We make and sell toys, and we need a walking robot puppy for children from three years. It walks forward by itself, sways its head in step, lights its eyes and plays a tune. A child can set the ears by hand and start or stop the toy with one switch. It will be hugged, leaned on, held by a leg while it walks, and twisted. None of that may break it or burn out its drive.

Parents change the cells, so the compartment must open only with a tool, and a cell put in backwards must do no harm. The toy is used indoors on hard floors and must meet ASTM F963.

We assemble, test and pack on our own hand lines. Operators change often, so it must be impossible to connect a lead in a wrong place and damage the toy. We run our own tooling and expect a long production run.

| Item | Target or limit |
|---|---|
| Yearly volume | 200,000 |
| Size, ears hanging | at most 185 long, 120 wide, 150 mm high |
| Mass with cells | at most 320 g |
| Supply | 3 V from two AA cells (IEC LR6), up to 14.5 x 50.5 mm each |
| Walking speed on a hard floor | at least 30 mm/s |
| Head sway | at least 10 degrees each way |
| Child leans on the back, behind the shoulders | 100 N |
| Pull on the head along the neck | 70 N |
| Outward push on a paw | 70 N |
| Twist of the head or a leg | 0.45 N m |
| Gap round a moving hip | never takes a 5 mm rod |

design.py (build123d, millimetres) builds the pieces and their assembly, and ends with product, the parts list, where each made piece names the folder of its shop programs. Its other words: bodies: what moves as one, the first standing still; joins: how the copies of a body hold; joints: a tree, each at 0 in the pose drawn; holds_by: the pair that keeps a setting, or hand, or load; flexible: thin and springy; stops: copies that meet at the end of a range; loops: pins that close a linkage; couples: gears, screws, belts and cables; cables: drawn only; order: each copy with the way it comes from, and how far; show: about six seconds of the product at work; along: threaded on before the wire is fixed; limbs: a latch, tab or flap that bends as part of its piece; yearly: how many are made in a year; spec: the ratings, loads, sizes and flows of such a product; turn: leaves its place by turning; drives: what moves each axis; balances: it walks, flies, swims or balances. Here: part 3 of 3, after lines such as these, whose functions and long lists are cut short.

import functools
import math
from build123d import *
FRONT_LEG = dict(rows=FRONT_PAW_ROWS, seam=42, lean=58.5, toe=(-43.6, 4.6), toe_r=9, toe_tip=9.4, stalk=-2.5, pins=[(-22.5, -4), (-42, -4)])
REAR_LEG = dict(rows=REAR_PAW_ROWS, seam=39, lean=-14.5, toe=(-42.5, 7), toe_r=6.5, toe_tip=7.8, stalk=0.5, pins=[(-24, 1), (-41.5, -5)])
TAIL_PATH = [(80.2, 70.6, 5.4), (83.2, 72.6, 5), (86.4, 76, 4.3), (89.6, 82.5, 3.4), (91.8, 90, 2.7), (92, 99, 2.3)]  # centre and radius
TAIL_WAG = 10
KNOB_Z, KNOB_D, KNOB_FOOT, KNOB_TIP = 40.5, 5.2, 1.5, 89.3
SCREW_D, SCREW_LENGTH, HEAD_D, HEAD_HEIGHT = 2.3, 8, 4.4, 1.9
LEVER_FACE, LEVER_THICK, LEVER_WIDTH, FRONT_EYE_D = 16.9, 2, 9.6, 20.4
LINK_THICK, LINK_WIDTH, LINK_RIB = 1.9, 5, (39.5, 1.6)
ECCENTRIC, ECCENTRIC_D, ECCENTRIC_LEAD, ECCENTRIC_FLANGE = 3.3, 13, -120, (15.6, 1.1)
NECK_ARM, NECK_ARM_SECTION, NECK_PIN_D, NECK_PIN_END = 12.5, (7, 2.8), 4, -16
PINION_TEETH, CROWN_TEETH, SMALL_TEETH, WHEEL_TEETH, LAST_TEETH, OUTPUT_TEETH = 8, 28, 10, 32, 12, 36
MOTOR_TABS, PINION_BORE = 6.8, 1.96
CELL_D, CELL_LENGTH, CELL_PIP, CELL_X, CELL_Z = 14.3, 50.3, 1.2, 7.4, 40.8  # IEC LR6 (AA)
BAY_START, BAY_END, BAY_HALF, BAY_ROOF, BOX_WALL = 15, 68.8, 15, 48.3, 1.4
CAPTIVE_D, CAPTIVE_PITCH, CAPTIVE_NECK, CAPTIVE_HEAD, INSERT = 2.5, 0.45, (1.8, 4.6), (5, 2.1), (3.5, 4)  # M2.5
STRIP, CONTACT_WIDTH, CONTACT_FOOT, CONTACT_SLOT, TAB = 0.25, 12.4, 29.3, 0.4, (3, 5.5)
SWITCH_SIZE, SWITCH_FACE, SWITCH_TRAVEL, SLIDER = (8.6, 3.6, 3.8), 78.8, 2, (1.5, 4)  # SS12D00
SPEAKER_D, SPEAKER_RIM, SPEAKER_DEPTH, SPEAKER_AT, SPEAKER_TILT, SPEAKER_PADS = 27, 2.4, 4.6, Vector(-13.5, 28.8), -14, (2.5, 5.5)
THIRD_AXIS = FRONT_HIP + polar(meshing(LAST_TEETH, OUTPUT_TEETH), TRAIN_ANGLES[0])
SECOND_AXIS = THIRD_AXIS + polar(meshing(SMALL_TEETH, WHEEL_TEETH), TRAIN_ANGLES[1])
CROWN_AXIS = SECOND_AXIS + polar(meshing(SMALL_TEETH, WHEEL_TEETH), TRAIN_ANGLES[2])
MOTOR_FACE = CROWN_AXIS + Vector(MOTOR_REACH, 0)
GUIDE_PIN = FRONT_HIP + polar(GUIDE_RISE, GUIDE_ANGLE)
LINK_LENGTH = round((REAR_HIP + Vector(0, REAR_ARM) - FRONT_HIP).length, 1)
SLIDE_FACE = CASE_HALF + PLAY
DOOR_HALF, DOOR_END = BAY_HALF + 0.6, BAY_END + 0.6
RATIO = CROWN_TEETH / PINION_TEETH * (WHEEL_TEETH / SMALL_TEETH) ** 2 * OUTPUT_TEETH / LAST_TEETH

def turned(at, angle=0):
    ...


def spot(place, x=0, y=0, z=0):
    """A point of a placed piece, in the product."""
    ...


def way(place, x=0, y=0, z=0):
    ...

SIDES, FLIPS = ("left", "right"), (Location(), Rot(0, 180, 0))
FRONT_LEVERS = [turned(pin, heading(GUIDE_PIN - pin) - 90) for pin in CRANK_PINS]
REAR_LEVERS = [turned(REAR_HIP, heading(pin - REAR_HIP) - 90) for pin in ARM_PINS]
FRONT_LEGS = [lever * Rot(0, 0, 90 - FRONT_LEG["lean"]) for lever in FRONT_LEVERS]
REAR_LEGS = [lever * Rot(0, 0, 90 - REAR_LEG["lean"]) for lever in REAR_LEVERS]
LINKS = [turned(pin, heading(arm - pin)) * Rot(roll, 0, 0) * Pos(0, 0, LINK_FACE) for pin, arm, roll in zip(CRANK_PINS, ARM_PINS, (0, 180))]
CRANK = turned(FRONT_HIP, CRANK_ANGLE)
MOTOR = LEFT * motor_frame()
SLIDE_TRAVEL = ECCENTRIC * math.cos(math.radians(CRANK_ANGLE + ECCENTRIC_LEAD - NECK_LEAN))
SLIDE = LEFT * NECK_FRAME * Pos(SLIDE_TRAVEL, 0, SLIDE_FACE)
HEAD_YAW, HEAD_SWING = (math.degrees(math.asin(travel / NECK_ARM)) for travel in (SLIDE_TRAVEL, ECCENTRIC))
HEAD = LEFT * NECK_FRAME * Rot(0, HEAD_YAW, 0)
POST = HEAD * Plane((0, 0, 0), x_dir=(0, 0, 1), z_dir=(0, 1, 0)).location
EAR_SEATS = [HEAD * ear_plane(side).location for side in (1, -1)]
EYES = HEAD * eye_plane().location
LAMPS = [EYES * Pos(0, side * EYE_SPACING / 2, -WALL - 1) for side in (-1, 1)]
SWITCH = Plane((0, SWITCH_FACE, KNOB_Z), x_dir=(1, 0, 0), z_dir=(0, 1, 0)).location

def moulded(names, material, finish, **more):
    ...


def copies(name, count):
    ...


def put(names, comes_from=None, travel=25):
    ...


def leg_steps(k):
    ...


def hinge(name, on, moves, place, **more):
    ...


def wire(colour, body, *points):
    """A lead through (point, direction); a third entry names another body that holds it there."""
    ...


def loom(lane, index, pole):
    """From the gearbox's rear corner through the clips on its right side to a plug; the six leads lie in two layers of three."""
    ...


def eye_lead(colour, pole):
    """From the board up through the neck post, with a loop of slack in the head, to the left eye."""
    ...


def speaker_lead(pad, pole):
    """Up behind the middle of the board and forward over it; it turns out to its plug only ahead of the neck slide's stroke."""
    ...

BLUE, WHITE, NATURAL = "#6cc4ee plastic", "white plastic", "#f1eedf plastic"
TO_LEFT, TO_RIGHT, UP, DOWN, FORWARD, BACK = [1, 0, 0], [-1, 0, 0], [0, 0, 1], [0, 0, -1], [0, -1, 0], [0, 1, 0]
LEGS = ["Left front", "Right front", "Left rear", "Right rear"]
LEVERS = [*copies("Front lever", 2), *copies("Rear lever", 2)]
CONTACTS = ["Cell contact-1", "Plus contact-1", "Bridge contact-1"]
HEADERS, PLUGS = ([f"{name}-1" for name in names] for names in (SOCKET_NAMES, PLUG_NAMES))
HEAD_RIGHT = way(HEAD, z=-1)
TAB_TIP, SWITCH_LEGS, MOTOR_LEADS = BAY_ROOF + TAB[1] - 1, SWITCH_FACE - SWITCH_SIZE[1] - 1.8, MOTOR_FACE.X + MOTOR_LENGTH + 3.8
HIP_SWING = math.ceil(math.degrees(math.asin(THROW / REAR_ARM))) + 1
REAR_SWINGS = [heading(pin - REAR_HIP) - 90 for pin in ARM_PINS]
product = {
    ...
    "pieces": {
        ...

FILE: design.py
        **moulded(["Visor"], "PC", "#0b0b10 plastic"),  # smoked: the eyes show through it only when they are lit
        **moulded(["Ear"], "TPE", BLUE),
        **moulded(["Tail"], "silicone", BLUE),
        **moulded(["Crank", "Front lever", "Rear lever", "Link", "Neck slide", "Motor pinion", "Crown gear", "Second gear", "Third gear", "Output gear", "Clutch collar"], "acetal (POM)", NATURAL),
        **moulded(["Clutch hub"], "acetal (POM)", NATURAL, set=True),
        "Crankshaft": {"folder": "crankshaft", "material": "steel C45", "finish": "zinc steel"},
        "Clutch spring": {"folder": "clutch_spring", "material": "spring steel", "finish": "spring steel"},
        "Cell contact": {"folder": "cell_contact", "material": "stainless spring steel 301", "finish": "nickel", "flexible": True},
        "Plus contact": {"folder": "plus_contact", "material": "stainless spring steel 301", "finish": "nickel", "flexible": True},
        "Bridge contact": {"folder": "bridge_contact", "material": "stainless spring steel 301", "finish": "nickel", "flexible": True},
        "Board": {"folder": "board", "material": "FR4", "finish": "green plastic"},
        **{f"{where} screw": {"bought": "TAPPING 2.3x8"} for where in ("Body", "Head", "Ear", "Hub", "Paw", "Case")},
        "Door screw": {"bought": "captive pan head screw M2.5 x 8, cross recess, necked to 1.8", "material": "cold-heading steel C10C", "finish": "zinc steel", "grams": 0.4,
                       "threads": [{"male": True, "d": CAPTIVE_D, "pitch": CAPTIVE_PITCH, "from": [0, 0, -CAPTIVE_NECK[1]], "to": [0, 0, -SCREW_LENGTH]}]},
        "Door insert": {"bought": "INSERT M2.5x4"},
        "Gear pin": {"bought": "ISO2338 2x20"},
        "Cell": {"bought": "CELL AA", "grams": 23},
        "Eye lamp": {"bought": "LED 5", "finish": "#4d8dff clear"},
        "Motor can": {"bought": "brushed DC motor, size 130, 3 V 1 W, knurled shaft", "material": "mild steel S235", "finish": "zinc steel", "grams": 12},
        "Motor rotor": {"bought": "brushed DC motor, size 130, 3 V 1 W, knurled shaft", "material": "mild steel S235", "finish": "steel", "grams": 5},
        "Switch case": {"bought": "slide switch SS12D00, 50 V 0.5 A", "material": "mild steel S235", "finish": "nickel", "grams": 0.3},
        "Switch slider": {"bought": "slide switch SS12D00, 50 V 0.5 A", "material": "PA6", "finish": "black plastic", "grams": 0.05},
        "Speaker": {"bought": "film speaker 27 mm, 32 ohm 0.25 W", "material": "mild steel S235", "finish": "zinc steel", "grams": 5},
        "Socket": {"bought": "JST PH socket B2B-PH-K, 2 A", "material": "PA6", "finish": WHITE, "grams": 0.15},
        "Plug": {"bought": "JST PH plug PHR-2 with crimps, 2 A", "material": "PA6", "finish": WHITE, "grams": 0.15},
        "Switch socket": {"bought": "JST ZH socket B2B-ZR, 1 A", "material": "PA6", "finish": WHITE, "grams": 0.08},
        "Switch plug": {"bought": "JST ZH plug ZHR-2 with crimps, 1 A", "material": "PA6", "finish": WHITE, "grams": 0.08},
        "Motor socket": {"bought": "JST PH socket B3B-PH-K, 2 A", "material": "PA6", "finish": WHITE, "grams": 0.2},
        "Motor plug": {"bought": "JST PH plug PHR-3 with crimps, 2 A", "material": "PA6", "finish": WHITE, "grams": 0.2},
        "Eye socket": {"bought": "JST ZH socket B3B-ZR, 1 A", "material": "PA6", "finish": WHITE, "grams": 0.1},
        "Eye plug": {"bought": "JST ZH plug ZHR-3 with crimps, 1 A", "material": "PA6", "finish": WHITE, "grams": 0.1},
        "Speaker socket": {"bought": "Molex PicoBlade socket 53047-0210, 1 A", "material": "PA6", "finish": WHITE, "grams": 0.06},
        "Speaker plug": {"bought": "Molex PicoBlade plug 51021-0200 with crimps, 1 A", "material": "PA6", "finish": WHITE, "grams": 0.06},
    },
    "bodies": {
        "body": ["Left body shell-1"],
        "crank": [*copies("Crank", 2), "Crankshaft-1", "Clutch hub-1", "Output gear-1", "Clutch spring-1", "Clutch collar-1"],
        "third gear": ["Third gear-1"], "second gear": ["Second gear-1"], "crown gear": ["Crown gear-1"], "rotor": ["Motor rotor-1", "Motor pinion-1"],
        **{f"{leg.lower()} leg": [f"{leg} leg-1", f"{leg} paw cover-1", LEVERS[k], *(f"{part}-{k + 1}" for part in ("Paw screw", "Hub screw", "Hub cap"))] for k, leg in enumerate(LEGS)},
        "left link": ["Link-1"], "right link": ["Link-2"], "neck slide": ["Neck slide-1"],
        "head": ["Left head shell-1", "Right head shell-1", "Visor-1", "Neck post-1", "Eye holder-1", *copies("Eye lamp", 2), *copies("Ear cap", 2), *copies("Ear screw", 2), *copies("Head screw", 3)],
        "left ear": ["Ear-1"], "right ear": ["Ear-2"], "switch": ["Switch slider-1", "Switch knob-1"],
    },
    "joins": [
        *[[ring, f"{side} body shell-1", "stake"] for ring, side in zip(copies("Hip ring", 4), ("Left", "Right") * 2)],
        *[[cap, f"{leg} leg-1", "snap"] for cap, leg in zip(copies("Hub cap", 4), LEGS)],
        *[[crank, "Crankshaft-1", "press"] for crank in copies("Crank", 2)],  # the hexagon carries the torque, and the levers keep the cranks on
        *[[lamp, "Eye holder-1", "glue"] for lamp in copies("Eye lamp", 2)],
        *[[strip, "Battery box-1", "press"] for strip in CONTACTS], ["Door insert-1", "Battery box-1", "press"],
        *[[header, "Board-1", "solder"] for header in HEADERS],
        *[[plug, header, "press"] for plug, header in zip(PLUGS, HEADERS)],  # a friction lock with a detent
        ["Motor pinion-1", "Motor rotor-1", "press"], ["Clutch hub-1", "Crankshaft-1", "press"], ["Clutch hub-1", "Clutch collar-1", "stake"],
    ],
    "joints": [
        hinge("crank", "body", "crank", CRANK),
        hinge("third gear", "body", "third gear", turned(THIRD_AXIS)),
        hinge("second gear", "body", "second gear", turned(SECOND_AXIS)),
        hinge("crown gear", "body", "crown gear", turned(CROWN_AXIS)),
        hinge("rotor", "body", "rotor", MOTOR),
        *[hinge(f"{side} front hip", "crank", f"{side} front leg", lever) for side, lever in zip(SIDES, FRONT_LEVERS)],
        *[hinge(f"{side} rear hip", "body", f"{side} rear leg", lever, range=[round(end - swing, 1) for end in (-HIP_SWING, HIP_SWING)]) for side, lever, swing in zip(SIDES, REAR_LEVERS, REAR_SWINGS)],
        *[hinge(f"{side} link", f"{side} front leg", f"{side} link", place) for side, place in zip(SIDES, LINKS)],
        {"name": "neck slide", "type": "slide", "on": "body", "moves": "neck slide", "at": spot(SLIDE), "axis": way(SLIDE, x=1), "range": [round(end - SLIDE_TRAVEL, 2) for end in (-ECCENTRIC, ECCENTRIC)]},
        hinge("neck", "body", "head", POST, range=[round(end - HEAD_YAW, 1) for end in (-HEAD_SWING, HEAD_SWING)]),
        *[hinge(f"{side} ear", "head", f"{side} ear", seat, holds_by=[f"Ear-{k + 1}", f"Ear cap-{k + 1}"]) for k, (side, seat) in enumerate(zip(SIDES, EAR_SEATS))],
        {"name": "switch", "type": "slide", "on": "body", "moves": "switch", "at": spot(SWITCH), "axis": TO_LEFT, "range": [0, SWITCH_TRAVEL], "holds_by": ["Switch case-1", "Switch slider-1"]},
    ],
    "stops": [{"joint": "switch", "at": end, "between": ["Switch slider-1", "Switch case-1"]} for end in (0, SWITCH_TRAVEL)],
    "loops": [
        *[{"between": [f"{side} front leg", "body"], "type": "slot", "at": spot(turned(GUIDE_PIN) * flip, z=LEVER_FACE + 1), "axis": TO_LEFT, "along": way(lever, y=1)} for side, lever, flip in zip(SIDES, FRONT_LEVERS, FLIPS)],
        *[{"between": [f"{side} link", f"{side} rear leg"], "at": spot(place, LINK_LENGTH, 0, LINK_THICK / 2), "axis": TO_LEFT} for side, place in zip(SIDES, LINKS)],
        {"between": ["neck slide", "crank"], "type": "slot", "at": spot(CRANK * Rot(0, 0, ECCENTRIC_LEAD), ECCENTRIC, 0, SLIDE_FACE + 1), "axis": TO_LEFT, "along": way(SLIDE, y=1)},
        {"between": ["neck slide", "head"], "type": "slot", "at": spot(POST, NECK_ARM, 0, NECK_PIN_END + 2), "axis": way(POST, z=1), "along": TO_LEFT},
    ],
    # nothing drives the tail: the gait shakes it, and it bends along its length, not at one root
    "limbs": [{"name": "tail", "of": "Tail-1", "box": [[TAIL_PATH[2][0] - 4, TAIL_PATH[3][1] - 2, -8], [100, 112, 8]], "at": [0, *TAIL_PATH[3][:2]], "axis": BACK, "range": [-TAIL_WAG, TAIL_WAG]}],
    "couples": [
        {"follows": "third gear", "drive": "crank", "ratio": -OUTPUT_TEETH / LAST_TEETH, "between": ["Third gear-1", "Output gear-1"]},
        {"follows": "second gear", "drive": "third gear", "ratio": -WHEEL_TEETH / SMALL_TEETH, "between": ["Second gear-1", "Third gear-1"]},
        {"follows": "crown gear", "drive": "second gear", "ratio": -WHEEL_TEETH / SMALL_TEETH, "between": ["Crown gear-1", "Second gear-1"]},
        {"follows": "rotor", "drive": "crown gear", "ratio": CROWN_TEETH / PINION_TEETH, "between": ["Motor pinion-1", "Crown gear-1"]},
    ],
    # 0.55 mN m at 9000 rpm and 0.37 A, through RATIO (107.5) at 68%. Gears, journals and the clutch's teeth get silicone grease before the case is shut.
    # The peak is the clutch's: 8.8 N on 40 degree flanks slips at 0.06 N m (friction 0.12) to 0.08 (0.2), with the drag of the gear in its mesh.
    # Behind 0.9 ohm of cells, fuse and transistors the motor stalls only at 0.12 N m on new cells, and at 0.10 on 2.6 V.
    "drives": [{"joint": "crank", "by": ["Motor can-1", "Motor rotor-1"], "rated": 0.04, "peak": 0.08, "speed": round(9000 * 6 / RATIO)}],
    "balances": True,
    # Rail: 3 V from two AA cells, red and black leads to J1, through a 0.75 A resettable fuse and two 4 A transistors back to back, which also block reversed cells;
    # 0.47 A walking and playing, 0.72 A while the clutch slips, 1 A at the start. The switch is the stop: grey leads to J2; it carries only the 0.3 mA that turn those transistors on.
    # Eye rail: 5 V, 20 mA, stepped up from the first. Motor: Q1 and J3, white and blue leads. Eyes: U2 and J4, orange and green leads. Speaker: Q4 and J5, yellow leads.
    "cables": [
        wire("red", "body", ((CELL_X, BAY_END, TAB_TIP), (-0.5, 1, 0.5)), ((0, BAY_END + 1.5, TAB_TIP + 2.5), (-1, 0, 0.1)), ((-9, BAY_END, TAB_TIP + 4.5), (-1, -0.7, 0.5)), *loom(0, 0, 1)),
        wire("black", "body", ((-CELL_X, BAY_END - STRIP, TAB_TIP), (-0.8, -0.3, 1)), *loom(3, 0, -1)),
        *[wire("grey", "body", ((x, SWITCH_LEGS, KNOB_Z + 0.2), UP), ((x - 1, SWITCH_LEGS, TAB_TIP + 1 + x / 2), (-0.3, -0.2, 1)), ((-9, MOTOR_LEADS + 3 + x / 2, MOTOR_FACE.Y - 0.5), (-1, -0.7, 0.15)), *loom(lane, 1, pole))
          for x, lane, pole in ((0, 1, -1), (2, 4, 1))],
        wire("blue", "body", ((-MOTOR_TABS - 0.2, MOTOR_LEADS, MOTOR_FACE.Y + 0.5), TO_RIGHT), ((-9, MOTOR_LEADS, MOTOR_FACE.Y + 0.5), TO_RIGHT), *loom(2, 2, -1)),
        wire("white", "body", ((MOTOR_TABS - 0.2, MOTOR_LEADS, MOTOR_FACE.Y + 0.5), (-1, 0, 0.15)), ((-9, MOTOR_LEADS, MOTOR_FACE.Y + 1.7), TO_RIGHT), *loom(5, 2, 1)),
        eye_lead("orange", 1), eye_lead("green", -1),
        *[wire(colour, "head", *[(spot(lamp, pole * 1.25, side * 0.25, -3), way(EYES, y=1)) for lamp, side in zip(LAMPS, (1, -1))]) for colour, pole in (("orange", 1), ("green", -1))],
        *[speaker_lead(pad, pole) for pad, pole in zip(SPEAKER_PADS, (-1, 1))],
    ],
    "order": [
        {"group": "clutch", "steps": [put("Clutch hub-1"), put("Output gear-1", TO_LEFT), put("Clutch spring-1", TO_LEFT), put("Clutch collar-1", TO_LEFT), put("Crankshaft-1", TO_LEFT, 35)]},
        {"group": "motor", "steps": [put(["Motor can-1", "Motor rotor-1"]), put("Motor pinion-1", FORWARD)]},
        {"group": "gearbox", "steps": [
            put("Left gear case-1"), put(copies("Gear pin", 3), TO_RIGHT), put("Crown gear-1", TO_RIGHT), put("@motor", TO_RIGHT), put("Second gear-1", TO_RIGHT), put("Third gear-1", TO_RIGHT),
            put("@clutch", TO_RIGHT, 35), put("Right gear case-1", TO_RIGHT), put(copies("Case screw", 3), TO_RIGHT), put("Neck slide-1", TO_LEFT), put("Crank-1", TO_LEFT), put("Crank-2", TO_RIGHT)]},
        {"group": "battery box", "steps": [put("Battery box-1"), put(CONTACTS, DOWN, 35), put("Door insert-1", DOWN, 10)]},
        {"group": "board", "steps": [put("Board-1"), put(HEADERS, UP, 10)]},
        {"group": "switch", "steps": [put(["Switch case-1", "Switch slider-1"]), put("Switch knob-1", BACK, 10)]},
        {"group": "eyes", "steps": [put("Eye holder-1"), put(copies("Eye lamp", 2), way(EYES, z=-1), 15)]},
        {"group": "right cheek", "steps": [put("Right head shell-1"), put("Ear-2", way(EAR_SEATS[1], z=1)), put("Ear cap-2", way(EAR_SEATS[1], z=1)), put("Ear screw-2", way(EAR_SEATS[1], z=-1), 35)]},
        {"group": "head", "steps": [
            put("Left head shell-1"), put("Ear-1", way(EAR_SEATS[0], z=1)), put("Ear cap-1", way(EAR_SEATS[0], z=1)), put("Ear screw-1", way(EAR_SEATS[0], z=-1), 35), put("Visor-1", HEAD_RIGHT, 40),
            {"put": ["@eyes"], "path": [way(HEAD, z=-2.6), way(EYES, z=-11), way(HEAD, z=-50)]}, put("Neck post-1", HEAD_RIGHT, 30), put("@right cheek", HEAD_RIGHT, 40), put(copies("Head screw", 3), HEAD_RIGHT, 35)]},
        *[{"group": f"{leg.lower()} leg", "steps": [put(f"{leg} leg-1"), put(f"{leg} paw cover-1", inward), put(f"Paw screw-{k + 1}", inward)]} for k, (leg, inward) in enumerate(zip(LEGS, (TO_RIGHT, TO_LEFT) * 2))],
        {"group": "right flank", "steps": [put("Right body shell-1"), put(["Hip ring-2", "Hip ring-4"], TO_RIGHT)]},
        put("Left body shell-1"), put(["Hip ring-1", "Hip ring-3"], TO_LEFT), put("Link-1", TO_RIGHT, 30), put(["Front lever-1", "Rear lever-1"], TO_RIGHT, 40),
        *leg_steps(0), *leg_steps(2),  # the left legs lie in a nest, and so hold their levers where the crank's pin will come
        put(["Chest plate-1", "Back panel-1", "Tail-1"], TO_RIGHT, 30), put("Speaker-1", TO_RIGHT, 30), put("@switch", TO_RIGHT), put("@battery box", TO_RIGHT, 40), put("@gearbox", TO_RIGHT, 45),
        put("@board", TO_RIGHT, 40), put("@head", TO_RIGHT, 70), put(PLUGS, UP, 5),
        # the right levers sit on the crank's pin and the gearbox's spigot; the front one's key comes through the ring, to be gripped, before the guide pin reaches its slot
        put(["Front lever-2", "Rear lever-2"], TO_RIGHT), put("Link-2", TO_RIGHT), put("@right flank", TO_RIGHT, 45), put(copies("Body screw", 4), TO_RIGHT, 40),
        *leg_steps(1), *leg_steps(3),
        put(copies("Cell", 2), DOWN, 30),
        {"put": ["Battery door-1"], "turn": {"at": [0, DOOR_END, 26], "axis": TO_LEFT, "angle": 20}, "path": [[0, -4, -1.5], [0, 0, -25]]}, put("Door screw-1", DOWN, 15),
    ],
    "show": [{"move": {"left ear": 60, "right ear": -60}, "seconds": 0.8}, {"move": {"switch": SWITCH_TRAVEL}, "seconds": 0.4}, {"light": True, "seconds": 0.4},
             *[{"move": {"crank": 180 * step, "tail": TAIL_WAG * (-1) ** step}, "seconds": 0.36, "steady": True} for step in range(1, 13)]],
    # loads: a child leans on the back, pulls the head, splays a paw, and twists the head or a leg
    "spec": {"size": [106, 165, 135], "grams": 265, "volts": 3,
             "loads": [{"on": "Back panel-1", "newtons": 100, "way": DOWN}, {"on": "Left head shell-1", "newtons": 70, "way": way(POST, z=1)},
                       *[{"on": f"Left {end} leg-1", "newtons": 70, "way": TO_LEFT, "at": spot(place, *leg["toe"], leg["seam"])} for end, place, leg in (("front", FRONT_LEGS[0], FRONT_LEG), ("rear", REAR_LEGS[0], REAR_LEG))],
                       *[{"joint": joint, "newton_metres": 0.45} for joint in ("neck", "left front hip", "left rear hip")]]},
}
